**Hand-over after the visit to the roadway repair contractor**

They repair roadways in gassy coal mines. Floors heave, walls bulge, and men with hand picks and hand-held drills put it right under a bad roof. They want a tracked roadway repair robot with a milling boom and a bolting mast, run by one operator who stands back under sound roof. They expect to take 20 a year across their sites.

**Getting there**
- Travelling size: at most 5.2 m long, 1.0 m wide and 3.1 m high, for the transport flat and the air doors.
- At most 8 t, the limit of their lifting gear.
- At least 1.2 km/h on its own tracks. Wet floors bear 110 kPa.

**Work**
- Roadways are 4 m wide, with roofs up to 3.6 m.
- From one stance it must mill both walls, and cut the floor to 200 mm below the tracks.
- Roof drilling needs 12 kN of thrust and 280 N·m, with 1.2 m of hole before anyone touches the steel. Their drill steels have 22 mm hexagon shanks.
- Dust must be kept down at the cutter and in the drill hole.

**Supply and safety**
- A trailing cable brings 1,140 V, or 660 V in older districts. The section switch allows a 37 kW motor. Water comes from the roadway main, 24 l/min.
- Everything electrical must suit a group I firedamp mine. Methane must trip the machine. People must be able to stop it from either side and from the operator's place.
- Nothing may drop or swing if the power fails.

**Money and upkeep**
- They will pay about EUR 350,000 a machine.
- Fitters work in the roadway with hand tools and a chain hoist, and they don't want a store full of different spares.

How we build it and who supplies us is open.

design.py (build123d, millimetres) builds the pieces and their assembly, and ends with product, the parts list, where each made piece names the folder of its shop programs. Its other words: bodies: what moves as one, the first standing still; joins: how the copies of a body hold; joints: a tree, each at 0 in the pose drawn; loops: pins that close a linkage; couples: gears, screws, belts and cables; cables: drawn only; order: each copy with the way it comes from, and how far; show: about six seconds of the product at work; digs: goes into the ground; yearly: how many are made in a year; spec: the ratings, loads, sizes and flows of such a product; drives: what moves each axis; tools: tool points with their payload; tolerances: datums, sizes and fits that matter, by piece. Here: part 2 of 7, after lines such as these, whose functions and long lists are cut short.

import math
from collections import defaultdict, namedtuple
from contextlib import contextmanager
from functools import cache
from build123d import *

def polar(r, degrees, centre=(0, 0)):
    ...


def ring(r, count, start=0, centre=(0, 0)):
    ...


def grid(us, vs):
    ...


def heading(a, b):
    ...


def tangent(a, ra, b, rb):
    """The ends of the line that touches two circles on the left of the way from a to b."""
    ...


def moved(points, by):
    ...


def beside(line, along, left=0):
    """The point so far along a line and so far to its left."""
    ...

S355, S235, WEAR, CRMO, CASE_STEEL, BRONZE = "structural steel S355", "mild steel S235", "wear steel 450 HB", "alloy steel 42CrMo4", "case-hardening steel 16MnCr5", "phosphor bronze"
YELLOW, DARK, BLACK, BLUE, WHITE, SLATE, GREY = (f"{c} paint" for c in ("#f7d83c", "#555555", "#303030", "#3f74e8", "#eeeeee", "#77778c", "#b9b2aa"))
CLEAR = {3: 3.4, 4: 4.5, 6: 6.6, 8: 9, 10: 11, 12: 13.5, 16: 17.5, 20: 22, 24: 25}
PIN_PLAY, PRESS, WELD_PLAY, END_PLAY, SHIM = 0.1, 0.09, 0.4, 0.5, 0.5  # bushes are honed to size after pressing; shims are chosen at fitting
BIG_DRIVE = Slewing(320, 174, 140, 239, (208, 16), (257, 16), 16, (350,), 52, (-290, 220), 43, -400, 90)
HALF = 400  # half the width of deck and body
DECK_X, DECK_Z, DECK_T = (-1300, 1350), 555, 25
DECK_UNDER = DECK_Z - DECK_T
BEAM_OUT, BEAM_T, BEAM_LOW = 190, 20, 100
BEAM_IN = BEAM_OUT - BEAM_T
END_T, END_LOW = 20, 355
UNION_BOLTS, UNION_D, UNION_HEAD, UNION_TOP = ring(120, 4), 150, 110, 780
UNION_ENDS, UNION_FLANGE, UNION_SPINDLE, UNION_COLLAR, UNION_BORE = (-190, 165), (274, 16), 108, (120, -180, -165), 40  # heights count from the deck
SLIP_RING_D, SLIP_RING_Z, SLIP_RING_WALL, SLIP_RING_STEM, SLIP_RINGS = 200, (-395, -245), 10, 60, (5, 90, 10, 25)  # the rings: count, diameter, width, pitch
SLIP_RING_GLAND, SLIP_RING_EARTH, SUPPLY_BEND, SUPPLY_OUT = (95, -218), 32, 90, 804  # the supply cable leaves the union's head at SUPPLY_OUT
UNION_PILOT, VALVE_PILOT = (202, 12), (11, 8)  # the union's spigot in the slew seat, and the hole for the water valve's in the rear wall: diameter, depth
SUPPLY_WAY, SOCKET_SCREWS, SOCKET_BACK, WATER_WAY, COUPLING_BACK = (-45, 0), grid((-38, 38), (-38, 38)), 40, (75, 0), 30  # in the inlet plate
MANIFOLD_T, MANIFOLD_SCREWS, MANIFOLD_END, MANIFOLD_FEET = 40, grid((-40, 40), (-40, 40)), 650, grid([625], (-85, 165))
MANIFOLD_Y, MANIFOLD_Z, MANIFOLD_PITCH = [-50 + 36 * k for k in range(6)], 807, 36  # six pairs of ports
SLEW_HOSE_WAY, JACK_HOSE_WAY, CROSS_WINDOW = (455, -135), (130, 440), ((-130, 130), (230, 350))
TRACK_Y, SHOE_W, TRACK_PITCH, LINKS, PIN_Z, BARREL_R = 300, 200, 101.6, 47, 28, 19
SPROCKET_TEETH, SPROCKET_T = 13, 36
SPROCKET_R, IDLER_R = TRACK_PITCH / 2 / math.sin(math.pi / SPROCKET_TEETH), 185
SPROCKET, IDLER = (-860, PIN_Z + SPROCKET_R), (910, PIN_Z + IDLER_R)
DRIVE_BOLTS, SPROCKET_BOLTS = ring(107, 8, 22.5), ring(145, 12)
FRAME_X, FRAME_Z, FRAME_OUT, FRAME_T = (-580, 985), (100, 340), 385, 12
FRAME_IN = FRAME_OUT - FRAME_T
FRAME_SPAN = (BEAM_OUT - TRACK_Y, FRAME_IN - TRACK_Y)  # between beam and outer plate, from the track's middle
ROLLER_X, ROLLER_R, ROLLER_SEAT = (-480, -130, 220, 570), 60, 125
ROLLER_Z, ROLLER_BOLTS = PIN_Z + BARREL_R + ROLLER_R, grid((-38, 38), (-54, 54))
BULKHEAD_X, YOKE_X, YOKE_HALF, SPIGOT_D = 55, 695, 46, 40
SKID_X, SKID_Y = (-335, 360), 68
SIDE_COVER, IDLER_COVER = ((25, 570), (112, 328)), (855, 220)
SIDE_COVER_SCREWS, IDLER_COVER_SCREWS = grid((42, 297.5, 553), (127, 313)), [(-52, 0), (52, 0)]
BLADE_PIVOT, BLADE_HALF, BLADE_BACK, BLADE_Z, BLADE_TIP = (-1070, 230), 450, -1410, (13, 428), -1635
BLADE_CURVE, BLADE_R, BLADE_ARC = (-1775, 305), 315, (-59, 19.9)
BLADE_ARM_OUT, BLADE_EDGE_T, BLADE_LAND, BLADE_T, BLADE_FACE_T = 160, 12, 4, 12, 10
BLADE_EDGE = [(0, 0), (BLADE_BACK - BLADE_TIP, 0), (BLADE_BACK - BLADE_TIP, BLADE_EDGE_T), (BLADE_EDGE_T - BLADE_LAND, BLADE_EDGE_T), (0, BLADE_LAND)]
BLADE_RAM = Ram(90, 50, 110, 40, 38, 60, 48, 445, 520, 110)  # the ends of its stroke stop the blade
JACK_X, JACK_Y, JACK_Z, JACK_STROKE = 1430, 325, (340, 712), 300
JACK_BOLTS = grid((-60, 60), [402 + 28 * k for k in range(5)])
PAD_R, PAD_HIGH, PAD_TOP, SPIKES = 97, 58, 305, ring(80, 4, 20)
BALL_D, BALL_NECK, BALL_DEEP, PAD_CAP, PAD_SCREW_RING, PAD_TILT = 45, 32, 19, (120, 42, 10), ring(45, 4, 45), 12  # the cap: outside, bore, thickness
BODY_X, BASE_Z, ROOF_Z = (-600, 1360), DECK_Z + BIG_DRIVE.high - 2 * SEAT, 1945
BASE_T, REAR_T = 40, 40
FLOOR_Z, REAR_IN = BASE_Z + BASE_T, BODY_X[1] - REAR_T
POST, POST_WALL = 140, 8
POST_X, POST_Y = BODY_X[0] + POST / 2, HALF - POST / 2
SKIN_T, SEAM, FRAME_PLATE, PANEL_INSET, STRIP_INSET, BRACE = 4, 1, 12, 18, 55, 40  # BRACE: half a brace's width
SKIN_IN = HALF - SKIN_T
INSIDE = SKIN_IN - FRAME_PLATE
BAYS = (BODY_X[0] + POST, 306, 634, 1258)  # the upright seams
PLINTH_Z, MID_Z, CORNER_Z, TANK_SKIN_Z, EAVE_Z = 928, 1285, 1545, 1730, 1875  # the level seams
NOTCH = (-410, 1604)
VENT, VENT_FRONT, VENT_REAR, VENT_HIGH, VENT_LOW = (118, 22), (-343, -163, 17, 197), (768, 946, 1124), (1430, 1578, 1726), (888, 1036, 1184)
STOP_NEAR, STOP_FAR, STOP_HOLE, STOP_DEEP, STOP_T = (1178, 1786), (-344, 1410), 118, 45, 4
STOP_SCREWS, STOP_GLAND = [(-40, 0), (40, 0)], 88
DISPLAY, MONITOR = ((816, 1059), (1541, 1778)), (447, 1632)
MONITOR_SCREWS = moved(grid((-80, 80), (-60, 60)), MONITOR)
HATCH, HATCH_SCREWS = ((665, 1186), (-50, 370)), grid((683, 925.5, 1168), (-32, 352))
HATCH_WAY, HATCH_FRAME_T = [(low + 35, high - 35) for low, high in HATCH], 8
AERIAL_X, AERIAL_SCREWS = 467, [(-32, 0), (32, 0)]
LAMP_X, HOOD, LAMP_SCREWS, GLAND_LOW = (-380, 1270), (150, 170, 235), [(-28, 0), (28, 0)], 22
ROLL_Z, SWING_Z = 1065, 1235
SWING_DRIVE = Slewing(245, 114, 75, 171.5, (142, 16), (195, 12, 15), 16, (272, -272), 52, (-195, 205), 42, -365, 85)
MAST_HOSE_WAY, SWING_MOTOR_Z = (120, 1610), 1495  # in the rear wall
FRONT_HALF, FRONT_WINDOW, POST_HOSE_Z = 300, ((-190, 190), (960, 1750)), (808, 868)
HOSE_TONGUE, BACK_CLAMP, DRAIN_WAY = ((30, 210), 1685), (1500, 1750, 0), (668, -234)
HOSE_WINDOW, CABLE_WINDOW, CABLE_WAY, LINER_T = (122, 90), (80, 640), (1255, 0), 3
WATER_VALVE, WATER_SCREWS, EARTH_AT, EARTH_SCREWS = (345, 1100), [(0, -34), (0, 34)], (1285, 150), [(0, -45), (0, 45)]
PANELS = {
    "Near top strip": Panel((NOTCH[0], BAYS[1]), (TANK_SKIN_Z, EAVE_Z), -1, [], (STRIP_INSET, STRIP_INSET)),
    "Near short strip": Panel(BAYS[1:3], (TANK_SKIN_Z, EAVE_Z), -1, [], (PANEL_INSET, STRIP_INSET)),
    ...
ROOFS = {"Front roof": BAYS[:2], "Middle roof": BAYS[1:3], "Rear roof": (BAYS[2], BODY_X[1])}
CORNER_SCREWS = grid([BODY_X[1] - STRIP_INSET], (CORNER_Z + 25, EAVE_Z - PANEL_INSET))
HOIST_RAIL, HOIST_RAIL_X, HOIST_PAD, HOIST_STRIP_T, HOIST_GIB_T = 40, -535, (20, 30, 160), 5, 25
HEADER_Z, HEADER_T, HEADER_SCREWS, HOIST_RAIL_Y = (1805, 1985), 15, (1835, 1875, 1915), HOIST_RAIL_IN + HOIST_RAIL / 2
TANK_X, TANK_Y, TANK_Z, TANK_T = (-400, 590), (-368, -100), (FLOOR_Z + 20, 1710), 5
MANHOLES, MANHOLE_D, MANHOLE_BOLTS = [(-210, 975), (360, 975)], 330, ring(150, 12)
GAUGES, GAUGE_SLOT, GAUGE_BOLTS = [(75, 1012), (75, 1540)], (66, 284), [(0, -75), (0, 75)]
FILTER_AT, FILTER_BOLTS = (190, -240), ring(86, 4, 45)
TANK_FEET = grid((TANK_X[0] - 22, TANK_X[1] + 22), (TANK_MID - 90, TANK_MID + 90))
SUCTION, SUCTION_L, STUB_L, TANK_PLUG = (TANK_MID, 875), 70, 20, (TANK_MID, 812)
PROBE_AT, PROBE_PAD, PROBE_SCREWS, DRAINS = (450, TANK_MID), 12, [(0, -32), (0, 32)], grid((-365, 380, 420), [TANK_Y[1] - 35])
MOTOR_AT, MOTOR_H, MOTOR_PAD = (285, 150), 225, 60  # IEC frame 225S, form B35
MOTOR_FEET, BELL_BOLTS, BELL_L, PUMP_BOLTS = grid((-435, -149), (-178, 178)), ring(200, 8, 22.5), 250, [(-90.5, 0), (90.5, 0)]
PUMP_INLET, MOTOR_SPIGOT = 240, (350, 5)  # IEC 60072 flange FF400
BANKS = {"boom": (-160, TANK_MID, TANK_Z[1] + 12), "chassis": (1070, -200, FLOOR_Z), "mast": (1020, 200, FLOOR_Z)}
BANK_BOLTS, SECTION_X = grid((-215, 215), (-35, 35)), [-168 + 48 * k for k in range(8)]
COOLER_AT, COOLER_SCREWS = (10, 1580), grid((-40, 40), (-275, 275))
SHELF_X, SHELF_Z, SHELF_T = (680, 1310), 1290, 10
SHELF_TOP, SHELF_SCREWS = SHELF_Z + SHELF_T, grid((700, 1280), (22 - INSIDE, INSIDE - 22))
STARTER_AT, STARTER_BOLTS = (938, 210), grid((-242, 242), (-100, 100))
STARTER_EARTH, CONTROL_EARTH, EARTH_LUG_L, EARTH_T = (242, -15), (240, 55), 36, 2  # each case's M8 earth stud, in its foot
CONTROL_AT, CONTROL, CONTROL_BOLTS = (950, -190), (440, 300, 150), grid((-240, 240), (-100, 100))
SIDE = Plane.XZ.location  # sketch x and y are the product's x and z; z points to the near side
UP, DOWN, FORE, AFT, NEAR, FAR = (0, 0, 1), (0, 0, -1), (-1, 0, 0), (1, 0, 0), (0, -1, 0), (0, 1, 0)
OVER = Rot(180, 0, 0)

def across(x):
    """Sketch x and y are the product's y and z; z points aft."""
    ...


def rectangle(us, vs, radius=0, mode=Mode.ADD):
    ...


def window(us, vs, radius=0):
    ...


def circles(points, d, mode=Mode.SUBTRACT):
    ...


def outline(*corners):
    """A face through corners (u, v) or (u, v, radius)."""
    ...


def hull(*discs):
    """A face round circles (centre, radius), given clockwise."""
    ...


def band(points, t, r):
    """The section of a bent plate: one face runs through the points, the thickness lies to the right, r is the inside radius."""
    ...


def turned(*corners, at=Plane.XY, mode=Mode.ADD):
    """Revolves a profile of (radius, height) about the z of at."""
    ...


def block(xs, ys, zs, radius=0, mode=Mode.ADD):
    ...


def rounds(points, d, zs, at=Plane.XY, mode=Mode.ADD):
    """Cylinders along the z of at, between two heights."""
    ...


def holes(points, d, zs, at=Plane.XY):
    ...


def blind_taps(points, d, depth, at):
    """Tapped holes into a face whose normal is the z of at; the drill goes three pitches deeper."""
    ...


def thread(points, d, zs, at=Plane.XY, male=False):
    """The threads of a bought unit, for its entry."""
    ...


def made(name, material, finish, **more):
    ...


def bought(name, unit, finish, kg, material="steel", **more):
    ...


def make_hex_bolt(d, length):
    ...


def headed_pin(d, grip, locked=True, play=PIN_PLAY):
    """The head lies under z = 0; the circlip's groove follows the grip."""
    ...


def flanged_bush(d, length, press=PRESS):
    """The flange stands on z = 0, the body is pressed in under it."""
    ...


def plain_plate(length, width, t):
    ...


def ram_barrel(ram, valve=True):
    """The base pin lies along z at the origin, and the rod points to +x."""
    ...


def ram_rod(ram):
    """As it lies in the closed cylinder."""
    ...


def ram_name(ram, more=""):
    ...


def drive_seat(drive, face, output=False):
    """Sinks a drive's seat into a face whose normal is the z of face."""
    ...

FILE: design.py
@made("Chassis front plate", S355, DARK)
def make_chassis_front_plate():
    with BuildPart() as plate:
        with BuildSketch():
            rectangle((-HALF, HALF), (END_LOW, DECK_UNDER))
            window((-BEAM_IN, BEAM_IN), (END_LOW - 40, DECK_UNDER - 22), 15)  # the blade's arms and cylinder rise into it
        extrude(amount=END_T)
    return plate.part


@made("Chassis rear plate", S355, DARK)
def make_chassis_rear_plate():
    with BuildPart() as plate:
        with BuildSketch():
            rectangle((-HALF, HALF), (END_LOW, DECK_UNDER))
            circles([(side * JACK_Y + u, v) for side in (-1, 1) for u, v in JACK_BOLTS], 12)
            for side in (-1, 1):
                window((side * TRACK_Y - 45, side * TRACK_Y + 45), (END_LOW - 20, IDLER[1] + IDLER_R - 14), 10)  # the idlers slide in under it
            circles(grid((-JACK_HOSE_WAY[0], JACK_HOSE_WAY[0]), JACK_HOSE_WAY[1:]), 45)
        extrude(amount=END_T)
    return plate.part


@made("Deck gusset", S355, DARK)
def make_deck_gusset():
    with BuildPart() as gusset:
        with BuildSketch():
            add(outline((0, 0), (160, 0), (160, -20), (20, -140), (0, -140)))
            add(outline((25, -25, 6), (115, -25, 6), (25, -102, 6)), mode=Mode.SUBTRACT)
        extrude(amount=15)
    return gusset.part


@made("Lashing eye", S355, DARK)
def make_lashing_eye():
    with BuildPart() as eye:
        with BuildSketch():
            add(outline((-40, 0), (40, 0), (40, -78, 30), (-40, -78, 30)))
            circles([(0, -40)], 36)
        extrude(amount=20)
    return eye.part


@made("Track frame side", S355, DARK)
def make_track_frame_side():
    (x0, x1), (z0, z1) = FRAME_X, FRAME_Z
    with BuildPart() as side:
        with BuildSketch():
            add(outline((x0, z0), (x1, z0, 75), (x1, z1, 75), (x0, z1)))
            window((SIDE_COVER[0][0] + 35, SIDE_COVER[0][1] - 35), (150, 295), 20)
            circles([IDLER_COVER], 50)
            circles(SIDE_COVER_SCREWS + [(IDLER_COVER[0] + u, IDLER_COVER[1] + v) for u, v in IDLER_COVER_SCREWS], 8)
        extrude(amount=FRAME_T)
    return side.part


@made("Track frame top", S355, DARK)
def make_track_frame_top():
    return plain_plate(YOKE_X - FRAME_X[0], FRAME_IN - BEAM_OUT, FRAME_T)


@made("Track frame front", S355, DARK)
def make_track_frame_front():
    return plain_plate(FRAME_Z[1] + 20 - FRAME_Z[0], FRAME_OUT - BEAM_OUT, END_T)


@made("Roller plate", S355, DARK)
def make_roller_plate():
    with BuildPart() as plate:
        with BuildSketch():
            rectangle((FRAME_X[0], YOKE_X), FRAME_SPAN)
            with Locations(*grid(ROLLER_X, [0])):
                RectangleRounded(2 * ROLLER_R + 4, 84, 2, mode=Mode.SUBTRACT)
            circles([(x + u, v) for x in ROLLER_X for u, v in ROLLER_BOLTS], 10)
        extrude(amount=END_T)
    return plate.part


@made("Roller guard", S355, DARK)
def make_roller_guard():
    with BuildPart() as guard:
        extrude(outline((FRAME_X[0], FRAME_Z[0]), (FRAME_X[0] + 50, 62), (880, 62), (905, FRAME_Z[0])), 10)
    return guard.part


@made("Tensioner bulkhead", S355, DARK)
def make_tensioner_bulkhead():
    with BuildPart() as plate:
        with BuildSketch():
            rectangle(FRAME_SPAN, (ROLLER_SEAT + END_T - IDLER[1], FRAME_Z[1] - FRAME_T - IDLER[1]))
            circles([(0, 0)], SPIGOT_D + 1)
        extrude(amount=END_T)
    return plate.part


@made("Idler guide", S355, DARK)
def make_idler_guide():
    with BuildPart() as guide:
        with BuildSketch():
            rectangle((YOKE_X, IDLER[0] + 55), FRAME_SPAN)
            window((YOKE_X + 35, IDLER[0] + 100), (-44, 44), 10)
        extrude(amount=15)
    return guide.part


@made("Track skid", S355, DARK)
def make_track_skid():
    run = tangent(SPROCKET, SPROCKET_R - BARREL_R - 0.5, IDLER, IDLER_R - BARREL_R - 0.5)
    top = lambda x: run[0][1] + (x - run[0][0]) * math.tan(math.radians(heading(*run)))
    with BuildPart() as skid:
        extrude(outline((SKID_X[0], FRAME_Z[1]), (SKID_X[1], FRAME_Z[1]), (SKID_X[1], top(SKID_X[1]), 15), (SKID_X[0], top(SKID_X[0]), 15)), 20)
    return skid.part


@made("Track side cover", S235, DARK)
def make_track_side_cover():
    with BuildPart() as cover:
        with BuildSketch():
            rectangle(*SIDE_COVER, 12)
            circles(SIDE_COVER_SCREWS, CLEAR[8])
        extrude(amount=4)
    return cover.part


@made("Idler cover", S235, DARK)
def make_idler_cover():
    with BuildPart() as cover:
        with BuildSketch():
            add(hull((IDLER_COVER_SCREWS[0], 15), ((0, 0), 36)))
            add(hull((IDLER_COVER_SCREWS[1], 15), ((0, 0), 36)))
            circles(IDLER_COVER_SCREWS, CLEAR[8])
        extrude(amount=4)
    return cover.part


# ---------------------------------------------------------------- running gear

FINAL_DRIVE = "track final drive: axial piston motor 45 cm3, two-stage planetary gearbox 53:1, spring-applied brake, floating seals"
SPROCKET_SEAT = TRACK_Y - SPROCKET_T / 2 - BEAM_OUT


@bought("Final drive case", FINAL_DRIVE, DARK, 32, threads=thread(DRIVE_BOLTS, 16, (0, 24)))
def make_final_drive_case():
    with BuildPart() as case:
        turned((0, -125), (60, -125), (70, -115), (70, -22), (85, -20), (85, 0), (125, 0), (125, 26), (75, 26), (75, 60), (85, 60), (85, 90), (75, 90), (75, 170), (0, 170))
        holes(DRIVE_BOLTS, 16, (0, 24))
    return case.part


@bought("Final drive hub", FINAL_DRIVE, DARK, 30, threads=thread(SPROCKET_BOLTS, 12, (SPROCKET_SEAT, SPROCKET_SEAT - 20)))
def make_final_drive_hub():
    with BuildPart() as hub:
        turned((75.1, 27), (122, 27), (122, SPROCKET_SEAT - 20), (162, SPROCKET_SEAT - 20), (162, SPROCKET_SEAT), (122, SPROCKET_SEAT), (122, 197), (119, 200), (0, 200), (0, 171),
               (75.1, 171), (75.1, 90.1), (85.1, 90.1), (85.1, 59.9), (75.1, 59.9))
        holes(SPROCKET_BOLTS, 12, (SPROCKET_SEAT - 20, SPROCKET_SEAT))
    return hub.part


@bought("Sprocket", "track sprocket, 13 teeth for 101.6 pitch, hardened", DARK, 22, "cast steel")
def make_sprocket():
    with BuildPart() as sprocket:
        with BuildSketch():
            Circle(SPROCKET_R + 4)
            with PolarLocations(SPROCKET_R, SPROCKET_TEETH, 180):
                add(hull(((0, 0), BARREL_R + 0.3), ((30, 0), BARREL_R + 20)), mode=Mode.SUBTRACT)
            circles([(0, 0)], 244.2)
            circles(SPROCKET_BOLTS, CLEAR[12])
        extrude(amount=SPROCKET_T)
        holes(SPROCKET_BOLTS, 20, (SPROCKET_T - 13, SPROCKET_T))
    return sprocket.part


def track_pins():
    """The chain's pins, a pitch apart round sprocket and idler, from the sprocket's front."""
    top, bottom = tangent(SPROCKET, SPROCKET_R, IDLER, IDLER_R), tangent(IDLER, IDLER_R, SPROCKET, SPROCKET_R)
    leave = heading(SPROCKET, top[0])
    arc = lambda centre, r, a, b: [polar(r, a + (b - a) * k / 2000, centre) for k in range(2000)]
    run = lambda line: [beside(line, math.dist(*line) * k / 20000) for k in range(20000)]
    path = arc(SPROCKET, SPROCKET_R, 180, leave) + run(top) + arc(IDLER, IDLER_R, leave, -90) + run(bottom) + arc(SPROCKET, SPROCKET_R, 270, 180)

    def walk(points, count):
        pins = [points[0]]
        for point in points:
            if len(pins) < count and math.dist(point, pins[-1]) >= TRACK_PITCH - 0.05:
                pins.append(point)
        return pins
    return walk(path, LINKS - 6) + walk(path[:1] + path[::-1], 7)[:0:-1]


@bought("Track chain", "steel crawler track, bush and roller chain of 47 cast shoes 200 wide, 101.6 pitch, with pins and master pin", DARK, 190, "cast steel")
def make_track_chain():
    w, p = SHOE_W / 2, TRACK_PITCH
    with BuildPart() as shoe:  # x runs to the next pin, y points to the ground
        extrude(outline((21, -BARREL_R), (p - 21, -BARREL_R), (p - 21, 17), (p - 25, PIN_Z), (p - 35, PIN_Z), (p - 39, 17), (39, 17), (35, PIN_Z), (25, PIN_Z), (21, 17)), w, both=True)
        block((21, p - 21), (-20, 12), (-22, 22), mode=Mode.SUBTRACT)  # for the sprocket's tooth
        rounds([(0, 0)], 2 * BARREL_R, (-58, 58))
        rounds([(0, 0)], 16, (-w + 2, w - 2))
        for side in (-1, 1):
            block((0, 25), (-15, 15), (side * 24, side * 56))
            block((p - 25, p), (-16.5, 16.5), (side * 62, side * (w - 0.5)))
            rounds([(p, 0)], 36, (side * 61, side * w))
            holes([(p, 0)], 22, (side * (w - 5), side * w))
            extrude(Pos(0, 0, side * 48) * outline((30, -16), (p - 30, -16), (p - 42, -39), (42, -39)), 6, both=True)  # guide horn
    pins = track_pins()
    with BuildPart() as chain:
        with Locations(*[Pos(*a) * Rot(0, 0, heading(a, b)) for a, b in zip(pins, pins[1:] + pins[:1])]):
            add(shoe.part)
    return chain.part


ROLLER_UNIT, IDLER_UNIT = "track roller D120, sealed and oil-filled, with end brackets", "track idler D332 with yoke, grease cylinder and recoil spring"


@bought("Roller axle", ROLLER_UNIT, DARK, 1.8)
def make_roller_axle():
    seat = ROLLER_SEAT - ROLLER_Z
    with BuildPart() as axle:
        rounds([(0, 0)], 36, (-66, 66), SIDE)
        for side in (-1, 1):
            block((-50, 50), (side * 43, side * 66), (seat - 14, seat))
            block((-22, 22), (side * 40.2, side * 66), (-22, seat - 1))
        holes(ROLLER_BOLTS, CLEAR[10], (seat - 14, seat))
    return axle.part


@bought("Roller shell", ROLLER_UNIT, DARK, 6)
def make_roller_shell():
    with BuildPart() as shell:
        turned((18.05, -40), (ROLLER_R - 3, -40), (ROLLER_R, -37), (ROLLER_R, 37), (ROLLER_R - 3, 40), (18.05, 40))
    return shell.part


@bought("Idler wheel", IDLER_UNIT, DARK, 26, "cast steel")
def make_idler_wheel():
    rim = IDLER_R - BARREL_R - 0.1
    half = [(22.55, 40), (50, 40), (55, 12), (130, 12), (140, 40), (rim - 8, 40), (rim - 8, 18), (rim, 17)]
    with BuildPart() as wheel:
        turned(*half, *[(r, -z) for r, z in half[::-1]])
    return wheel.part


@bought("Idler yoke", IDLER_UNIT, DARK, 14)
def make_idler_yoke():
    with BuildPart() as yoke:
        block((YOKE_X - IDLER[0], 45), (-68, 68), (-YOKE_HALF + 0.7, YOKE_HALF - 0.7))
        block((YOKE_X + 35 - IDLER[0], 50), (-40.3, 40.3), (-YOKE_HALF, YOKE_HALF), mode=Mode.SUBTRACT)
        rounds([(0, 0)], 45, (-60, 60), SIDE)
        rounds([(0, 0)], 44, (200 - IDLER[0], YOKE_X + 5 - IDLER[0]), Plane.YZ)
    return yoke.part


@bought("Grease cylinder", IDLER_UNIT, DARK, 7)
def make_grease_cylinder():
    with BuildPart() as barrel:
        block((-66, 66), (-40, 40), (0, 18))
        turned((0, 10), (33, 10), (33, 270), (44, 270), (44, 285), (22.05, 285), (22.05, 145), (0, 145))
        rounds([(0, 0)], 14, (30, 44), Pos(0, 0, 100) * Rot(-90, 0, 0))  # grease valve
        rounds([(0, 0)], SPIGOT_D, (-END_T, 0))
    return barrel.part


@bought("Recoil spring", IDLER_UNIT, BLACK, 6, "spring steel")
def make_recoil_spring():
    length = YOKE_X - BULKHEAD_X - 285
    with BuildPart() as spring:  # the envelope of its coils
        turned((25, 0), (44, 0), (44, length), (25, length))
    return spring.part


# ---------------------------------------------------------------- blade

@made("Blade face", S355, YELLOW)
def make_blade_face():
    with BuildPart() as face:
        with BuildSketch():
            Circle(BLADE_R + BLADE_FACE_T)
            Circle(BLADE_R, mode=Mode.SUBTRACT)
            add(outline((0, 0), *[polar(3 * BLADE_R, a) for a in BLADE_ARC]), mode=Mode.INTERSECT)
        extrude(amount=BLADE_HALF - 10, both=True)
    return face.part


def blade_web(radius, t, back):
    low, high = BLADE_Z[0] + BLADE_EDGE_T, BLADE_Z[1] - BLADE_T
    with BuildPart() as web:
        with BuildSketch():
            rectangle((BLADE_TIP + 28, back), (low, high))
            circles([BLADE_CURVE], 2 * radius)
        extrude(amount=t)
    return web.part


@made("Blade end", S355, YELLOW)
def make_blade_end():
    return blade_web(BLADE_R, 10, BLADE_BACK)


@made("Blade rib", S355, YELLOW)
def make_blade_rib():
    return blade_web(BLADE_R + BLADE_FACE_T, BLADE_T, BLADE_BACK - BLADE_T)  # behind each lug and each arm


@bought("Blade bush", "self-lubricating flanged bush 45 x 55 x 45, bronze with graphite plugs", "bronze", 0.32, BRONZE)
def make_blade_bush():
    return flanged_bush(45, 42)  # it lies behind the track, out of a grease gun's reach


@made("Blade back", S355, YELLOW)
def make_blade_back():
    return plain_plate(BLADE_Z[1] - BLADE_T - BLADE_Z[0] - BLADE_EDGE_T, 2 * BLADE_HALF - 20, BLADE_T)


@made("Blade top", S355, YELLOW)
def make_blade_top():
    return plain_plate(78, 2 * BLADE_HALF, BLADE_T)


@made("Blade edge", S355, YELLOW)
def make_blade_edge():
    with BuildPart() as edge:
        extrude(Plane.XZ * outline(*BLADE_EDGE), BLADE_HALF, both=True)
    return edge.part


@made("Blade arm", S355, YELLOW)
def make_blade_arm():
    back = BLADE_BACK - BLADE_PIVOT[0]
    with BuildPart() as arm:
        extrude(hull(((back, -30), 0), ((back, 70), 0), ((0, 0), 66)), 20)
        holes([(0, 0)], 84 + WELD_PLAY, (0, 20))
    return arm.part


@made("Blade pin", CRMO, "steel")
def make_blade_pin():
    return headed_pin(45, 2 * BEAM_OUT)


@bought("Blade cylinder barrel", ram_name(BLADE_RAM), BLUE, 15)
def make_blade_cylinder_barrel():
    return ram_barrel(BLADE_RAM)


@bought("Blade cylinder rod", ram_name(BLADE_RAM), "chrome", 8)
def make_blade_cylinder_rod():
    return ram_rod(BLADE_RAM)


# ---------------------------------------------------------------- floor jacks and rotary union

JACK_UNIT = "stabiliser hydraulic cylinder 70/45 x 300 with side mounting plate, ball end and check valve, 210 bar"
UNION_UNIT = ("hydraulic rotary union, 12 oil ways at 250 bar, a drain and a stainless DN10 water way behind a vented groove, with port manifold, flameproof absolute encoder, "
              "40 mm cable bore and flameproof slip ring Ex d I, 1140 V 80 A, three poles, earth and pilot")


@bought("Floor jack barrel", JACK_UNIT, BLUE, 15)
def make_floor_jack_barrel():
    (low, high), wall = JACK_Z, DECK_X[1] - JACK_X
    with BuildPart() as barrel:
        turned((0, high), (42, high), (45, high - 3), (45, low + 8), (40, low), (0, low))
        block((wall, wall + 15), (-75, 75), (360, DECK_Z))
        block((wall + 5, -40), (-10, 10), (365, 550))
        for z in (360, DECK_Z - 14):
            extrude(Pos(0, 0, z) * hull(((wall + 5, -50), 0), ((wall + 5, 50), 0), ((0, 0), 55)), 14)
        holes([(0, 0)], 70, (high - 42 - JACK_STROKE, high - 12))
        holes([(0, 0)], 45.1, (low, low + 40))
        holes(JACK_BOLTS, CLEAR[12], (wall, wall + 15), Plane.YZ)
    return barrel.part


def ball_end(place):
    """The ball and its neck; place lies on top of the pad's cap, with z pointing to the rock."""
    with Locations(place * Pos(0, 0, BALL_DEEP)):
        Sphere(BALL_D / 2)
    rounds([(0, 0)], BALL_NECK, (-10, BALL_DEEP), place)


@bought("Floor jack rod", JACK_UNIT, BLUE, 6)
def make_floor_jack_rod():
    top = JACK_Z[1] - 12
    with BuildPart() as rod:
        turned((0, top), (34.95, top), (34.95, top - 30), (22.5, top - 30), (22.5, PAD_TOP + 15), (BALL_NECK / 2, PAD_TOP + 9), (0, PAD_TOP + 9))
        ball_end(Pos(0, 0, PAD_TOP) * OVER)
    return rod.part


@made("Jack pad", S355, BLACK)
def make_jack_pad():
    """z points to the rock. The hole under the socket lets grit and old grease out."""
    top, socket = PAD_CAP[2], BALL_D / 2 + 0.05
    with BuildPart() as pad:
        turned((9, top), (62, top), (62, 18), (PAD_R, 40), (PAD_R, 48), (PAD_R - 4, PAD_HIGH), (62, PAD_HIGH), (58, PAD_HIGH - 4), (9, PAD_HIGH - 4))
        turned((0, top), (socket, top), (socket, BALL_DEEP + socket, socket - 0.01), (0, BALL_DEEP + socket), mode=Mode.SUBTRACT)
        blind_taps(PAD_SCREW_RING, 8, 14, Pos(0, 0, top) * OVER)
    return pad.part


@made("Pad cap", S355, BLACK)
def make_pad_cap():
    """One of two halves that close behind the ball."""
    outside, bore, t = PAD_CAP
    with BuildPart() as cap:
        with BuildSketch():
            Circle(outside / 2)
            Circle(bore / 2, mode=Mode.SUBTRACT)
            window((-outside, outside), (-outside, 0.5))
            circles(PAD_SCREW_RING[:2], CLEAR[8])
        extrude(amount=t)
    return cap.part


@made("Pad spike", S355, BLACK)
def make_pad_spike():
    with BuildPart() as spike:
        turned((0, 0), (12.5, 0), (12.5, 14), (2, 36), (0, 36))
    return spike.part


@bought("Union stator", UNION_UNIT, "grey steel", 42)
def make_union_stator():
    """The barrel with the oil and water ports, and under it the slip ring's flameproof case with its brushes."""
    (collar, under, over), (low, high), (reach, z), wall = UNION_COLLAR, SLIP_RING_Z, SLIP_RING_GLAND, SLIP_RING_WALL
    pilot, deep = UNION_PILOT[0] / 2, UNION_PILOT[1]
    with BuildPart() as stator:
        rounds([(0, 0)], UNION_D, (high, UNION_ENDS[1]))
        rounds([(0, 0)], UNION_FLANGE[0], (0, UNION_FLANGE[1]))
        turned((0, 0), (pilot, 0), (pilot, 1 - deep), (pilot - 1, -deep), (0, -deep))
        rounds([(0, 0)], SLIP_RING_D, SLIP_RING_Z)
        rounds([(0, z)], 42, (0, reach), Plane.YZ)  # the supply cable's gland
        rounds([(-SLIP_RING_EARTH, z)], 14, (0, reach - 5), Plane.YZ)  # earth terminal
        holes([(0, 0)], UNION_SPINDLE + 0.1, UNION_ENDS)
        holes([(0, 0)], collar + 0.2, (under - 0.2, over + 0.2))
        holes([(0, 0)], SLIP_RING_D - 2 * wall, (low + wall, high - wall))  # brush chamber
        holes([(0, 0)], UNION_D - 2 * wall, (high - wall, UNION_ENDS[0] - wall))  # terminal chamber
        holes([(0, 0)], SLIP_RING_STEM + 0.1, (high, UNION_ENDS[0]))
        holes(UNION_BOLTS, CLEAR[12], (0, UNION_FLANGE[1]))
    return stator.part


@bought("Union rotor", UNION_UNIT, "grey steel", 28, threads=thread(MANIFOLD_SCREWS, 10, (UNION_TOP - DECK_Z, UNION_TOP - DECK_Z - 20)))
def make_union_rotor():
    """The hollow spindle with the oil and water ways, and on its lower end the slip ring's insulated rings."""
    half, head, low = UNION_HEAD / 2, (BASE_Z - DECK_Z, UNION_TOP - DECK_Z), SLIP_RING_Z[0] + SLIP_RING_WALL
    count, d, width, pitch = SLIP_RINGS
    with BuildPart() as rotor:
        rounds([(0, 0)], UNION_SPINDLE, (UNION_ENDS[0], head[0]))
        rounds([(0, 0)], UNION_COLLAR[0], UNION_COLLAR[1:])
        block((-half, half), (-half, half), head, 4)  # the square head is driven by the upper frame
        rounds([(0, 0)], SLIP_RING_STEM, (low + pitch - width, UNION_ENDS[0]))
        for k in range(1, count + 1):
            rounds([(0, 0)], d, (low + k * pitch - width, low + k * pitch))
        holes([(0, 0)], UNION_BORE, (UNION_ENDS[0], head[1]))
        block((-UNION_BORE / 2, UNION_BORE / 2), (0, half), head, mode=Mode.SUBTRACT)  # the supply cable bends out to the far side
        holes(MANIFOLD_SCREWS, 10, (head[1] - 20, head[1]))
    return rotor.part


@bought("Union manifold", UNION_UNIT, "grey steel", 18)
def make_union_manifold():
    """It lies on the rotor's O-rings and brings the ways out from under the motor, to ports that a spanner reaches."""
    half, zs, end = UNION_HEAD / 2, (UNION_TOP, UNION_TOP + MANIFOLD_T), MANIFOLD_END
    with BuildPart() as manifold:
        block((-half, half), (-half, 85), zs)
        block((half, end - 50), (10, 85), zs)
        block((end - 50, end), (MANIFOLD_Y[0] - 20, MANIFOLD_Y[-1] + 20), (FLOOR_Z, 845))
        block((end - 40, end - 10), (MANIFOLD_FEET[0][1] - 14, MANIFOLD_FEET[1][1] + 14), (FLOOR_Z, FLOOR_Z + 14))
        rounds(grid(MANIFOLD_Y, (MANIFOLD_Z - MANIFOLD_PITCH / 2, MANIFOLD_Z + MANIFOLD_PITCH / 2)), 22, (end, end + 12), Plane.YZ)
        block((-UNION_BORE / 2, UNION_BORE / 2), (-10, 100), zs, 10, Mode.SUBTRACT)  # the supply cable's way out
        holes(MANIFOLD_SCREWS + MANIFOLD_FEET, CLEAR[10], (FLOOR_Z, zs[1]))
        holes(MANIFOLD_SCREWS, 18, (zs[1] - 11, zs[1]))
    return manifold.part


# ================================================================ upper frame

def panel_screws(panel):
    return grid((panel.xs[0] + panel.insets[0], panel.xs[1] - panel.insets[1]), (panel.zs[0] + PANEL_INSET, panel.zs[1] - PANEL_INSET))


def roof_screws(xs):
    return grid((max(xs[0] + PANEL_INSET, NOTCH[0] + STRIP_INSET), xs[1] - STRIP_INSET), [EAVE_Z + PANEL_INSET])

def side_frame_taps(side):
    return [p for panel in PANELS.values() if panel.side in (0, side) for p in panel_screws(panel)] + [p for xs in ROOFS.values() for p in roof_screws(xs)] + CORNER_SCREWS


@made("Base plate", S355, YELLOW)
def make_base_plate():
    with BuildPart() as base:
        with BuildSketch():
            rectangle(BODY_X, (-HALF, HALF))
            window(*[(-UNION_HEAD / 2 - 1, UNION_HEAD / 2 + 1)] * 2, 4)  # drives the union's rotor
            circles(ring(*BIG_DRIVE.out) + grid([POST_X], (-POST_Y, POST_Y)), CLEAR[16])
            circles(TANK_FEET, 12)
            circles([p for name in ("chassis", "mast") for p in moved(BANK_BOLTS, BANKS[name])], 10)
            circles(moved(EARTH_SCREWS, EARTH_AT), 8)
            circles(MANIFOLD_FEET, 10)
            circles([DRAIN_WAY], 70)  # under the tank's plug
        extrude(amount=BASE_T)
        drive_seat(BIG_DRIVE, OVER, True)
    return base.part


def box_section(w, h, wall, length):
    with BuildPart() as tube:
        with BuildSketch():
            RectangleRounded(w, h, 2 * wall)
            RectangleRounded(w - 2 * wall, h - 2 * wall, wall, mode=Mode.SUBTRACT)
        extrude(amount=length)
    return tube.part


@made("Corner post", S355, YELLOW)
def make_corner_post():
    with BuildPart() as post:
        add(box_section(POST, POST, POST_WALL, ROOF_Z - FLOOR_Z))
        holes([(0, z - FLOOR_Z) for z in POST_HOSE_Z], 50, (0, POST), Plane.YZ)  # one for each of the jack's ports
    return post.part


@made("Front wall", S355, YELLOW)
def make_front_wall():  # it ties the posts together behind the hoist
    with BuildPart() as wall:
        with BuildSketch():
            rectangle((-FRONT_HALF, FRONT_HALF), (FLOOR_Z, ROOF_Z - 10))
            window(*FRONT_WINDOW, 80)
        extrude(amount=FRAME_PLATE)
    return wall.part


@made("Hoist rail", S355, YELLOW)
def make_hoist_rail():
    with BuildPart() as rail:
        block(*[(-HOIST_RAIL / 2, HOIST_RAIL / 2)] * 2, (FLOOR_Z, ROOF_Z))
        blind_taps(grid([0], HEADER_SCREWS), 10, 20, Plane((-HOIST_RAIL / 2, 0, 0), x_dir=NEAR, z_dir=FORE))
    return rail.part


@made("Rear wall", S355, YELLOW)
def make_rear_wall():
    with BuildPart() as wall:
        with BuildSketch():
            rectangle((-HALF, HALF), (FLOOR_Z, CORNER_Z))
            rectangle(HOSE_TONGUE[0], (CORNER_Z, HOSE_TONGUE[1]))  # behind the lift
            circles([(0, SWING_Z)], 2 * SWING_DRIVE.bore - 20)
            circles(ring(*SWING_DRIVE.base, 0, (0, SWING_Z)), 16)
            with Locations(MAST_HOSE_WAY):
                RectangleRounded(*HOSE_WINDOW, 20, mode=Mode.SUBTRACT)
            for y in SWING_DRIVE.worms:  # the swing motors' hoses, behind the motors
                window((y - 25, y + 25), (SWING_MOTOR_Z - 25, CORNER_Z + 40), 20)
            circles(moved(WATER_SCREWS, WATER_VALVE), 8)
        extrude(amount=REAR_T)
        holes([WATER_VALVE], VALVE_PILOT[0], (0, VALVE_PILOT[1]))
        drive_seat(SWING_DRIVE, Pos(0, SWING_Z, REAR_T))
    return wall.part


@made("Near side frame", S355, YELLOW)
def make_near_side_frame():
    with BuildPart() as frame:
        with BuildSketch():
            rectangle((BAYS[0], REAR_IN), (FLOOR_Z, ROOF_Z - 10))
            window((BAYS[0] - 10, NOTCH[0]), (NOTCH[1], EAVE_Z))
            circles(MANHOLES, MANHOLE_D + 14)  # the plate is whole over the slewing ring, where it carries the moments of boom and mast
            with Locations(*GAUGES):
                RectangleRounded(*GAUGE_SLOT, 4, mode=Mode.SUBTRACT)
            window((NOTCH[0] + 40, BAYS[2] - 35), (TANK_SKIN_Z + 35, EAVE_Z - 35), 20)
            for zs in ((PLINTH_Z + 35, MID_Z - 35), (MID_Z + 35, EAVE_Z - 35)):
                window((BAYS[2] + 30, BAYS[3] - 4), zs, 15)
            circles(side_frame_taps(-1), 8)
        extrude(amount=FRAME_PLATE)
    return frame.part


@made("Far side frame", S355, YELLOW)
def make_far_side_frame():
    with BuildPart() as frame:
        with BuildSketch():
            rectangle((BAYS[0], REAR_IN), (FLOOR_Z, ROOF_Z - 10))
            for x0, x1 in zip(BAYS, BAYS[1:]):
                for zs in ((PLINTH_Z + 35 if x1 == BAYS[3] else FLOOR_Z + 70, MID_Z - 35), (MID_Z + 35, EAVE_Z - 35)):
                    window((x0 + 30, x1 - 30), zs, 40)
            for z in (FLOOR_Z + 50, EAVE_Z - 15):  # braces over the slewing ring
                brace = (BAYS[0] + 45, z), (BAYS[1], MID_Z)
                add(outline(*[beside(brace, along, left) for along, left in ((0, -BRACE), (math.dist(*brace), -BRACE), (math.dist(*brace), BRACE), (0, BRACE))]))
            circles(side_frame_taps(1), 8)
            circles(moved(COOLER_SCREWS, COOLER_AT), 8)
        extrude(amount=FRAME_PLATE)
    return frame.part


@made("Shelf ledge", S355, YELLOW)
def make_shelf_ledge():
    with BuildPart() as ledge:
        with BuildSketch():
            rectangle(SHELF_X, (-22, 22))
            circles({(x, 0) for x, _ in SHELF_SCREWS}, 10)
        extrude(amount=12)
    return ledge.part


@made("Shelf", S235, YELLOW)
def make_shelf():
    with BuildPart() as shelf:
        with BuildSketch():
            rectangle(SHELF_X, (3 - INSIDE, INSIDE - 3), 10)
            circles(SHELF_SCREWS, CLEAR[10])
            circles(moved(STARTER_BOLTS, STARTER_AT) + moved(CONTROL_BOLTS, CONTROL_AT), 10)
            with Locations(CABLE_WAY):
                RectangleRounded(*CABLE_WINDOW, 20, mode=Mode.SUBTRACT)
        extrude(amount=SHELF_T)
    return shelf.part


def liner(size, depth):
    """A rubber angle glued round a window; its lip lies on z = 0."""
    with BuildPart() as part:
        for grow, zs, mode in ((0, (-depth, 0), Mode.ADD), (8, (0, LINER_T), Mode.ADD), (-LINER_T, (-depth, LINER_T), Mode.SUBTRACT)):
            block(*[(-side / 2 - grow, side / 2 + grow) for side in size], zs, 20 + grow, mode)
    return part.part


@bought("Cable liner", "edge protection angle 11 x 13 x 3, by the metre", "black rubber", 0.12, "rubber NBR")
def make_cable_liner():
    return liner(CABLE_WINDOW, SHELF_T)


@bought("Hose liner", "edge protection angle 11 x 43 x 3, by the metre", "black rubber", 0.08, "rubber NBR")
def make_hose_liner():
    return liner(HOSE_WINDOW, REAR_T)


@made("Motor pad", S355, YELLOW)
def make_motor_pad():
    with BuildPart() as pad:
        turned((8, 0), (34, 0), (34, MOTOR_PAD - 1), (33, MOTOR_PAD), (8, MOTOR_PAD))
    return pad.part


# ---------------------------------------------------------------- panels and roofs

def side_panel(name, cut_outs=(), screws=()):
    panel = PANELS[name]
    with BuildPart() as sheet:
        with BuildSketch():
            rectangle((panel.xs[0] + SEAM, panel.xs[1] - SEAM), (panel.zs[0] + SEAM, panel.zs[1] - SEAM), 3)
            if panel.vents:
                with Locations(*panel.vents):
                    SlotOverall(VENT[0] + 50 * (name == "Coupling panel"), VENT[1], mode=Mode.SUBTRACT)
            for face in cut_outs:
                add(face, mode=Mode.SUBTRACT)
            circles([*panel_screws(panel), *screws], CLEAR[8])
        extrude(amount=SKIN_T)
    return sheet.part


def disc(centre, d):
    return Pos(*centre) * Face(Wire.make_circle(d / 2))


def pane(us, vs, radius=6):
    return outline(*[(u, v, radius) for u, v in ((us[0], vs[0]), (us[1], vs[0]), (us[1], vs[1]), (us[0], vs[1]))])


@made("Near top strip", S235, YELLOW)
def make_near_top_strip():
    return side_panel("Near top strip")


@made("Near short strip", S235, YELLOW)
def make_near_short_strip():
    return side_panel("Near short strip")


@made("Near upper panel", S235, YELLOW)
def make_near_upper_panel():
    return side_panel("Near upper panel", [disc(STOP_NEAR, STOP_HOLE)])


@made("Rear vent panel", S235, YELLOW)
def make_rear_vent_panel():
    return side_panel("Rear vent panel")


@made("Cooler panel", S235, YELLOW)
def make_cooler_panel():
    return side_panel("Cooler panel", [disc(STOP_FAR, STOP_HOLE)])


@made("Motor panel", S235, YELLOW)
def make_motor_panel():
    return side_panel("Motor panel")


@made("Monitor panel", S235, YELLOW)
def make_monitor_panel():
    return side_panel("Monitor panel", [Pos(*MONITOR) * pane((-53, 53), (-80, 80))], MONITOR_SCREWS)


@made("Coupling panel", S235, YELLOW)
def make_coupling_panel():
    return side_panel("Coupling panel")


@made("Display panel", S235, YELLOW)
def make_display_panel():
    return side_panel("Display panel", [pane(*DISPLAY)])


@made("Tank skin", S355, YELLOW)
def make_tank_skin():
    with BuildPart() as skin:
        with BuildSketch():
            rectangle((BAYS[0], BAYS[2] - SEAM), (FLOOR_Z, TANK_SKIN_Z - SEAM))
            window((BAYS[0] - 10, NOTCH[0]), (NOTCH[1], EAVE_Z))
            circles(MANHOLES, MANHOLE_D + 14)
            with Locations(*GAUGES):
                RectangleRounded(*GAUGE_SLOT, 4, mode=Mode.SUBTRACT)
        extrude(amount=SKIN_T)
    return skin.part


@made("Plinth", S235, YELLOW)
def make_plinth():
    with BuildPart() as plinth:
        with BuildSketch():
            rectangle((BAYS[2] + SEAM, BAYS[3] - SEAM), (FLOOR_Z, PLINTH_Z - SEAM))
        extrude(amount=SKIN_T)
    return plinth.part


@made("Rear cover", S235, YELLOW)
def make_rear_cover():
    start = BAYS[3] + SEAM
    with BuildPart() as cover:
        extrude(Pos(0, 0, CORNER_Z + SEAM) * band([(start, HALF), (BODY_X[1], HALF), (BODY_X[1], -HALF), (start, -HALF)], SKIN_T, 5), EAVE_Z - CORNER_Z - 2 * SEAM)
        holes(CORNER_SCREWS, CLEAR[8], (-HALF, HALF), SIDE)
        block((REAR_IN, BODY_X[1]), (HOSE_TONGUE[0][0] - SEAM, HOSE_TONGUE[0][1] + SEAM), (CORNER_Z, HOSE_TONGUE[1] + SEAM), mode=Mode.SUBTRACT)
    return cover.part


def roof(name, end=None):
    """A lid with a flange down each side; its top is z = 0."""
    x0, x1 = ROOFS[name]
    eave = EAVE_Z + SEAM - ROOF_Z
    with BuildPart() as lid:
        extrude(across(x0 + SEAM) * band([(-HALF, eave), (-HALF, 0), (HALF, 0), (HALF, eave)], SKIN_T, 5), (end or x1 - SEAM) - x0 - SEAM)
        holes(moved(roof_screws((x0, x1)), (0, -ROOF_Z)), CLEAR[8], (-HALF, HALF), SIDE)
    return lid.part


def lamp_holes(x):
    holes(moved(LAMP_SCREWS, (x, 0)), CLEAR[8], (-SKIN_T, 0))
    holes([(x, 0)], 26, (-SKIN_T, 0))


@made("Front roof", S235, YELLOW)
def make_front_roof():
    with BuildPart() as lid:
        add(roof("Front roof"))
        holes([FILTER_AT], 212, (-SKIN_T, 0))
        lamp_holes(LAMP_X[0])
    return lid.part


@made("Middle roof", S235, YELLOW)
def make_middle_roof():
    with BuildPart() as lid:
        add(roof("Middle roof"))
        holes([(AERIAL_X, 0)], 18, (-SKIN_T, 0))
        holes(moved(AERIAL_SCREWS, (AERIAL_X, 0)), CLEAR[6], (-SKIN_T, 0))
    return lid.part


@made("Rear roof", S235, YELLOW)
def make_rear_roof():
    end, eave = BODY_X[1], EAVE_Z + SEAM - ROOF_Z
    with BuildPart() as lid:
        add(roof("Rear roof", end - 14))
        extrude(SIDE * band([(end - 30, 0), (end, 0), (end, eave)], SKIN_T, 5), HALF - 14, both=True)
        for side in (-1, 1):
            block((end - 20, end), (side * SKIN_IN, side * HALF), (eave, -14))
        block(*HATCH_WAY, (-SKIN_T, 0), 15, Mode.SUBTRACT)
        holes(HATCH_SCREWS, CLEAR[8], (-SKIN_T, 0))
        lamp_holes(LAMP_X[1])
    return lid.part


@made("Roof hatch", S235, YELLOW)
def make_roof_hatch():
    with BuildPart() as hatch:
        with BuildSketch():
            rectangle(*HATCH, 8)
            circles(HATCH_SCREWS, CLEAR[8])
        extrude(amount=SKIN_T)
    return hatch.part


@made("Hatch frame", S235, YELLOW)
def make_hatch_frame():
    with BuildPart() as frame:
        with BuildSketch():
            rectangle(*HATCH, 8)
            window(*HATCH_WAY, 15)
            circles(HATCH_SCREWS, 8)
        extrude(amount=HATCH_FRAME_T)
    return frame.part


@made("Lamp hood", S235, DARK)
def make_lamp_hood():
    length, width, high = HOOD
    with BuildPart() as hood:
        with BuildSketch(Plane.YZ):
            for r, mode in ((width / 2, Mode.ADD), (width / 2 - SKIN_T, Mode.SUBTRACT)):
                add(hull(((0, high - width / 2), r), ((0, -width), r)), mode=mode)
            window((-width, width), (-2 * width, 0))
        extrude(amount=length / 2, both=True)
        extrude(SIDE * pane((-34, 34), (-20, 88), 12), width, both=True, mode=Mode.SUBTRACT)
    return hood.part


@made("Stop bracket", S235, YELLOW)
def make_stop_bracket():
    """Behind a panel's hole; the button seats on z = 0."""
    with BuildPart() as bracket:
        extrude(SIDE * band([(-62, STOP_DEEP), (-62, 0), (62, 0), (62, STOP_DEEP)], STOP_T, 4), 40, both=True)
        holes([(0, 0)], 22.3, (-STOP_T, 0))  # IEC 60947-5-1 panel hole D22
        holes(STOP_SCREWS, CLEAR[6], (-STOP_T, 0))
    return bracket.part


# ---------------------------------------------------------------- oil tank

@made("Tank front", S235, YELLOW)
def make_tank_front():
    (y0, y1), (z0, z1) = TANK_Y, TANK_Z
    with BuildPart() as shell:
        extrude(across(TANK_X[0] + TANK_T) * band([(y1 - TANK_T, z0), (y0, z0), (y0, z1 - TANK_T)], TANK_T, 6), TANK_X[1] - TANK_X[0] - 2 * TANK_T)
        holes(MANHOLES, 260, (0, HALF), SIDE)
        holes([p for gauge in GAUGES for p in moved(GAUGE_BOLTS, gauge)], CLEAR[10], (0, HALF), SIDE)
    return shell.part


@made("Tank back", S235, YELLOW)
def make_tank_back():
    (y0, y1), (z0, z1) = TANK_Y, TANK_Z
    with BuildPart() as shell:
        extrude(across(TANK_X[0] + TANK_T) * band([(y0, z1), (y1, z1), (y1, z0)], TANK_T, 6), TANK_X[1] - TANK_X[0] - 2 * TANK_T)
        holes([FILTER_AT], 134, (z1 - TANK_T, z1))
        holes([PROBE_AT], 22, (z1 - TANK_T, z1))
        holes(DRAINS, 9, (z1 - TANK_T, z1))
    return shell.part


@made("Tank end", S235, YELLOW)
def make_tank_end():
    with BuildPart() as end:
        extrude(pane(TANK_Y, TANK_Z, 4), TANK_T)
    return end.part


@made("Tank suction end", S235, YELLOW)
def make_tank_suction_end():
    with BuildPart() as end:
        extrude(pane(TANK_Y, TANK_Z, 4), TANK_T)
        holes([SUCTION], 32, (0, TANK_T))
        holes([TANK_PLUG], 18, (0, TANK_T))
    return end.part


@made("Suction stub", S355, YELLOW)
def make_suction_stub():
    """A beaded tail for DN38 hose, long enough for two clamps."""
    with BuildPart() as stub:
        turned((16, 0), (28, 0), (28, 10), (19, 10), (19, SUCTION_L - 12), (20, SUCTION_L - 12), (20, SUCTION_L - 7), (18, SUCTION_L), (16, SUCTION_L))
    return stub.part


@made("Drain stub", S355, YELLOW)
def make_drain_stub():
    """A port M16x1.5 to ISO 9974, for the hose's stud coupling."""
    with BuildPart() as stub:
        turned((8, 0), (14, 0), (14, STUB_L - 1), (13, STUB_L), (8, STUB_L))
    return stub.part


@made("Tank baffle", S235, YELLOW)
def make_tank_baffle():
    (y0, y1), z0 = TANK_Y, TANK_Z[0] + TANK_T
    with BuildPart() as baffle:
        extrude(outline((y0 + TANK_T + 30, z0), (y1 - TANK_T, z0), (y1 - TANK_T, z0 + 550), (y0 + TANK_T, z0 + 550), (y0 + TANK_T, z0 + 30)), TANK_T)
    return baffle.part


@made("Tank foot", S235, YELLOW)
def make_tank_foot():
    with BuildPart() as foot:
        with BuildSketch():
            rectangle((-18, 60), (-125, 125))
            circles(grid([0], (-90, 90)), CLEAR[12])
        extrude(amount=TANK_Z[0] - FLOOR_Z)
    return foot.part


def flange_ring(outside, inside, t, bolts, d):
    with BuildPart() as part:
        with BuildSketch():
            Circle(outside / 2)
            if inside:
                Circle(inside / 2, mode=Mode.SUBTRACT)
            if bolts:
                circles(bolts, d)
        extrude(amount=t)
    return part.part


@made("Manhole ring", S235, YELLOW)
def make_manhole_ring():
    return flange_ring(MANHOLE_D, 260, 15, MANHOLE_BOLTS, 10)


@made("Manhole gasket", "rubber NBR", "black rubber")
def make_manhole_gasket():
    return flange_ring(MANHOLE_D, 262, 2, MANHOLE_BOLTS, CLEAR[10])


@made("Manhole cover", S235, "#707070 paint")
def make_manhole_cover():
    return flange_ring(MANHOLE_D, 0, 8, MANHOLE_BOLTS, CLEAR[10])


@made("Filter ring", S235, YELLOW)
def make_filter_ring():
    return flange_ring(204, 134, 15, FILTER_BOLTS, 10)


@made("Probe pad", S235, YELLOW)
def make_probe_pad():
    return flange_ring(90, 22, PROBE_PAD, PROBE_SCREWS, 6)


@made("Gauge boss", S235, YELLOW)
def make_gauge_boss():
    return flange_ring(36, 0, 15, [(0, 0)], 10)


@made("Plug boss", S235, YELLOW)
def make_plug_boss():
    return flange_ring(44, 0, 12, [(0, 0)], 16)


@made("Valve rail", S235, YELLOW)
def make_valve_rail():
    with BuildPart() as rail:
        with BuildSketch():
            rectangle((-18, 18), (-60, 60))
            circles({(0, v) for _, v in BANK_BOLTS}, 10)
        extrude(amount=12)
    return rail.part


@made("Gauge guard", S235, YELLOW)
def make_gauge_guard():
    with BuildPart() as guard:
        with BuildSketch():
            RectangleRounded(GAUGE_SLOT[0] - 2, GAUGE_SLOT[1] - 2, 3)
            RectangleRounded(42, 226, 3, mode=Mode.SUBTRACT)
            circles(grid([0], (-127, 127)), 8)
        extrude(amount=10)
    return guard.part


@bought("Level gauge", "oil level sight gauge with thermometer, 150 mm between its M10 banjo bolts", "aluminium", 0.3, "aluminium")
def make_level_gauge():
    with BuildPart() as gauge:
        for _, v in GAUGE_BOLTS:
            block((-15, 15), (v - 16, v + 16), (0, 20), 4)
        block((-12, 12), (-60, 60), (0, 4))
        rounds([(0, 0)], 16, (-60, 60), Pos(0, 0, 11) * SIDE)
        holes(GAUGE_BOLTS, CLEAR[10], (0, 20))
    return gauge.part


@bought("Banjo bolt", "hollow banjo bolt M10 x 40 with its sealing rings, for a level gauge", "zinc steel", 0.03, threads=thread([(0, 0)], 10, (-40, -22), male=True))
def make_banjo_bolt():
    with BuildPart() as bolt:
        add(make_hex_bolt(10, 40))
        holes([(0, 0)], 4.5, (-40, -7))
        holes([(0, -10)], 3, (-6, 6), SIDE)
    return bolt.part


@bought("Return filter", "tank-top return filter 160 l/min, 10 micron, with flange O-ring, filler cap and breather", WHITE, 7, "aluminium")
def make_return_filter():
    top = ROOF_Z + 3 - TANK_Z[1] - 15
    with BuildPart() as body:
        turned((0, -300), (64, -300), (64, 0), (100, 0), (100, 10), (66, 10), (66, top - 16), (103, top - 12), (103, top - 3), (100, top), (0, top))
        holes([(0, 0)], 110, (-290, top - 30))
        rounds([(0, 0)], 50, (58, 90), Pos(0, 0, 90) * Rot(-90, 0, 0))
        holes(FILTER_BOLTS, CLEAR[10], (0, 10))
    return body.part


@bought("Oil probe", "flameproof oil level and temperature probe, Ex d I, 500 long, 24 V, 2 x 4-20 mA, with flange gasket", "stainless steel", 0.9, "stainless steel 304")
def make_oil_probe():
    with BuildPart() as probe:
        turned((0, -500), (8, -500), (8, 0), (42, 0), (42, 6), (20, 6), (20, 50), (0, 50))
        holes(PROBE_SCREWS, CLEAR[6], (0, 6))
    return probe.part


# ---------------------------------------------------------------- power pack, valves and electrics

MOTOR_UNIT = "flameproof three-phase motor, IEC 225S B35, 37 kW, 1480 rpm, 660/1140 V"
PUMP_UNIT = "load-sensing axial piston pump 63 cm3, SAE C flange, with a 210 bar cut-off and shuttle valves for three signals"


@bought("Motor stator", MOTOR_UNIT, BLUE, 290, "cast iron")
def make_motor_stator():
    spigot, high = MOTOR_SPIGOT
    with BuildPart() as motor:
        turned((30.1, 0), (160, 0), (160, high), (spigot / 2, high), (spigot / 2, 0), (225, 0), (225, -22), (150, -22), (188, -70), (188, -520), (212, -520), (212, -650), (170, -690), (0, -690), (0, -600), (30.1, -600), (30.1, -500),
               (113, -500), (113, -110), (30.1, -110), at=Plane.YZ)
        with BuildSketch(Plane.YZ.offset(-510)):
            with PolarLocations(198, 15, -15, 225):
                Rectangle(30, 8)
        extrude(amount=430)
        for side in (-1, 1):
            block((-475, -109), (side * 90, side * 215), (-MOTOR_H, 28 - MOTOR_H))
            block((-475, -109), (side * 90, side * 130), (-MOTOR_H, -130))
        block((-290, -100), (-95, 75), (175, 350), 20)  # terminal box
        holes(MOTOR_FEET, 18.5, (-MOTOR_H, 28 - MOTOR_H))
        holes(BELL_BOLTS, 18.5, (-22, 0), Plane.YZ)
    return motor.part


@bought("Motor rotor", MOTOR_UNIT, "steel", 100)
def make_motor_rotor():
    with BuildPart() as rotor:
        turned((0, -595), (30, -595), (30, -499.5), (112, -499.5), (112, -110.5), (30, -110.5), (30, 140), (0, 140), at=Plane.YZ)
        block((45, 135), (-9, 9), (25, 34))
    return rotor.part


@bought("Bell housing", "bell housing for an IEC 225 motor (flange FF400) and an SAE C pump", BLUE, 26, "cast iron", threads=thread(PUMP_BOLTS, 16, (BELL_L, BELL_L - 26)))
def make_bell_housing():
    spigot, high = MOTOR_SPIGOT
    with BuildPart() as bell:
        turned((160, high + 1), (spigot / 2 + 0.03, high + 1), (spigot / 2 + 0.03, 0.5), (spigot / 2 + 0.5, 0), (225, 0), (225, 18), (172, 18), (115, BELL_L - 26), (115, BELL_L), (63.55, BELL_L), (63.55, BELL_L - 26), (103, BELL_L - 26))
        holes(BELL_BOLTS, CLEAR[16], (0, 18))
        holes(PUMP_BOLTS, 16, (BELL_L - 26, BELL_L))
    return bell.part


@bought("Shaft coupling", "jaw coupling size 55, bored 60 and 32 with keyways", "blackened steel", 11)
def make_shaft_coupling():
    with BuildPart() as coupling:
        turned((29.99, 40), (49, 40), (49, 120), (60, 120), (60, 175), (40, 175), (40, 222), (16.02, 222), (16.02, 140), (29.99, 140), at=Plane.YZ)
        block((40, 140), (-9.02, 9.02), (0, 34.4), mode=Mode.SUBTRACT)
        block((140, 222), (-5.02, 5.02), (0, 19.3), mode=Mode.SUBTRACT)
    return coupling.part


@bought("Pump case", PUMP_UNIT, BLACK, 36, "cast iron")
def make_pump_case():
    with BuildPart() as pump:
        extrude(Plane.YZ * hull((PUMP_BOLTS[0], 22), ((0, 0), 78)), 20)
        extrude(Plane.YZ * hull((PUMP_BOLTS[1], 22), ((0, 0), 78)), 20)
        turned((0, -12), (63.5, -12), (63.5, 0), (68, 20), (68, 70), (92, 100), (92, 280), (0, 280), at=Plane.YZ)
        block((130, 230), (-35, 35), (70, 135), 6)  # regulator
        rounds([(PUMP_INLET, 0)], 70, (60, 110), SIDE)
        turned((0, -12), (16.05, -12), (16.05, 90), (55, 90), (55, 200), (0, 200), at=Plane.YZ, mode=Mode.SUBTRACT)
        holes(PUMP_BOLTS, CLEAR[16], (0, 20), Plane.YZ)
    return pump.part


@bought("Pump shaft", PUMP_UNIT, "steel", 8)
def make_pump_shaft():
    with BuildPart() as shaft:
        turned((0, -85), (16, -85), (16, 90.2), (54.5, 90.2), (54.5, 199.8), (0, 199.8), at=Plane.YZ)
        block((-80, -32), (-5, 5), (12, 19))
    return shaft.part


@bought("Valve bank", "load-sensing valve bank, 8 spring-centred sections with port reliefs and flameproof 24 V 0.2 A pilot solenoids, a main relief and a flameproof pressure transmitter, 100 l/min, 250 bar", WHITE, 34, "cast iron")
def make_valve_bank():
    with BuildPart() as bank:
        block((-232, 232), (-50, 50), (0, 14))
        block((-196, 196), (-46, 46), (10, 80))
        for x in SECTION_X:
            block((x - 23, x + 23), (-50, 50), (10, 88))
            rounds([(x, 45)], 38, (-84, 84), SIDE)
            rounds([(x, -25), (x, 25)], 26, (80, 100))
        holes(BANK_BOLTS, CLEAR[10], (0, 14))
    return bank.part


@bought("Oil cooler", "shell-and-tube oil cooler, water-cooled, 15 kW at 93 l/min of oil and 24 l/min of water, with bypass valve", BLUE, 19)
def make_oil_cooler():  # the panels' slots are too small for an air-blast cooler, and serve the motor
    shell = Pos(0, 0, 80) * SIDE
    with BuildPart() as cooler:
        block((-55, 55), (-290, 290), (0, 7))
        for y in (-150, 150):
            block((-35, 35), (y - 10, y + 10), (0, 40))
        turned((0, -250), (70, -250), (70, -205), (62, -205), (62, 205), (70, 205), (70, 250), (0, 250), at=shell)
        block((-65, 65), (-175, -125), (120, 165), 6)  # three returns come in
        rounds([(0, 165)], 50, (120, 165))
        rounds(grid((-25, 25), [228]), 24, (120, 165))  # water
        holes(COOLER_SCREWS, CLEAR[8], (0, 7))
    return cooler.part


@bought("Starter", "flameproof vacuum starter 660/1140 V 80 A with display, protection relay and 24 V 10 A supply", WHITE, 150, threads=thread([STARTER_EARTH], 8, (10, 0)))
def make_starter():
    face, (xs, zs) = INSIDE - 1 - STARTER_AT[1], DISPLAY
    at = Pos(sum(xs) / 2 - STARTER_AT[0], face - 14, sum(zs) / 2 - SHELF_TOP) * Rot(-90, 0, 180)
    with BuildPart() as starter:
        block((-260, 260), (-125, 125), (0, 10))
        block((-220, 220), (-150, face - 14), (0, 570), 20)
        with BuildSketch(Plane(at)):
            rectangle((-85, 75), (-25, 95), 8)
            window((-62, 52), (-5, 75), 4)
            circles(grid((-85, -45, -5, 35), [-75]), 28, Mode.ADD)
        extrude(amount=14)
        holes(STARTER_BOLTS, CLEAR[10], (0, 10))
        holes([STARTER_EARTH], 8, (0, 10))
    return starter.part


@bought("Supply socket", "flameproof mains inlet socket for the trailing cable, 1140 V 100 A, three poles, earth and pilot, keyed", DARK, 1.8, "cast iron")
def make_supply_socket():
    with BuildPart() as socket:
        block((-48, 48), (-48, 48), (0, 8), 8)
        turned((0, -SOCKET_BACK), (24, -SOCKET_BACK), (24, 0), (36, 0), (36, 70), (30, 70), (30, 25), (0, 25))
        rounds(ring(17, 4), 8, (20, 55))
        holes(SOCKET_SCREWS, CLEAR[8], (0, 8))
    return socket.part
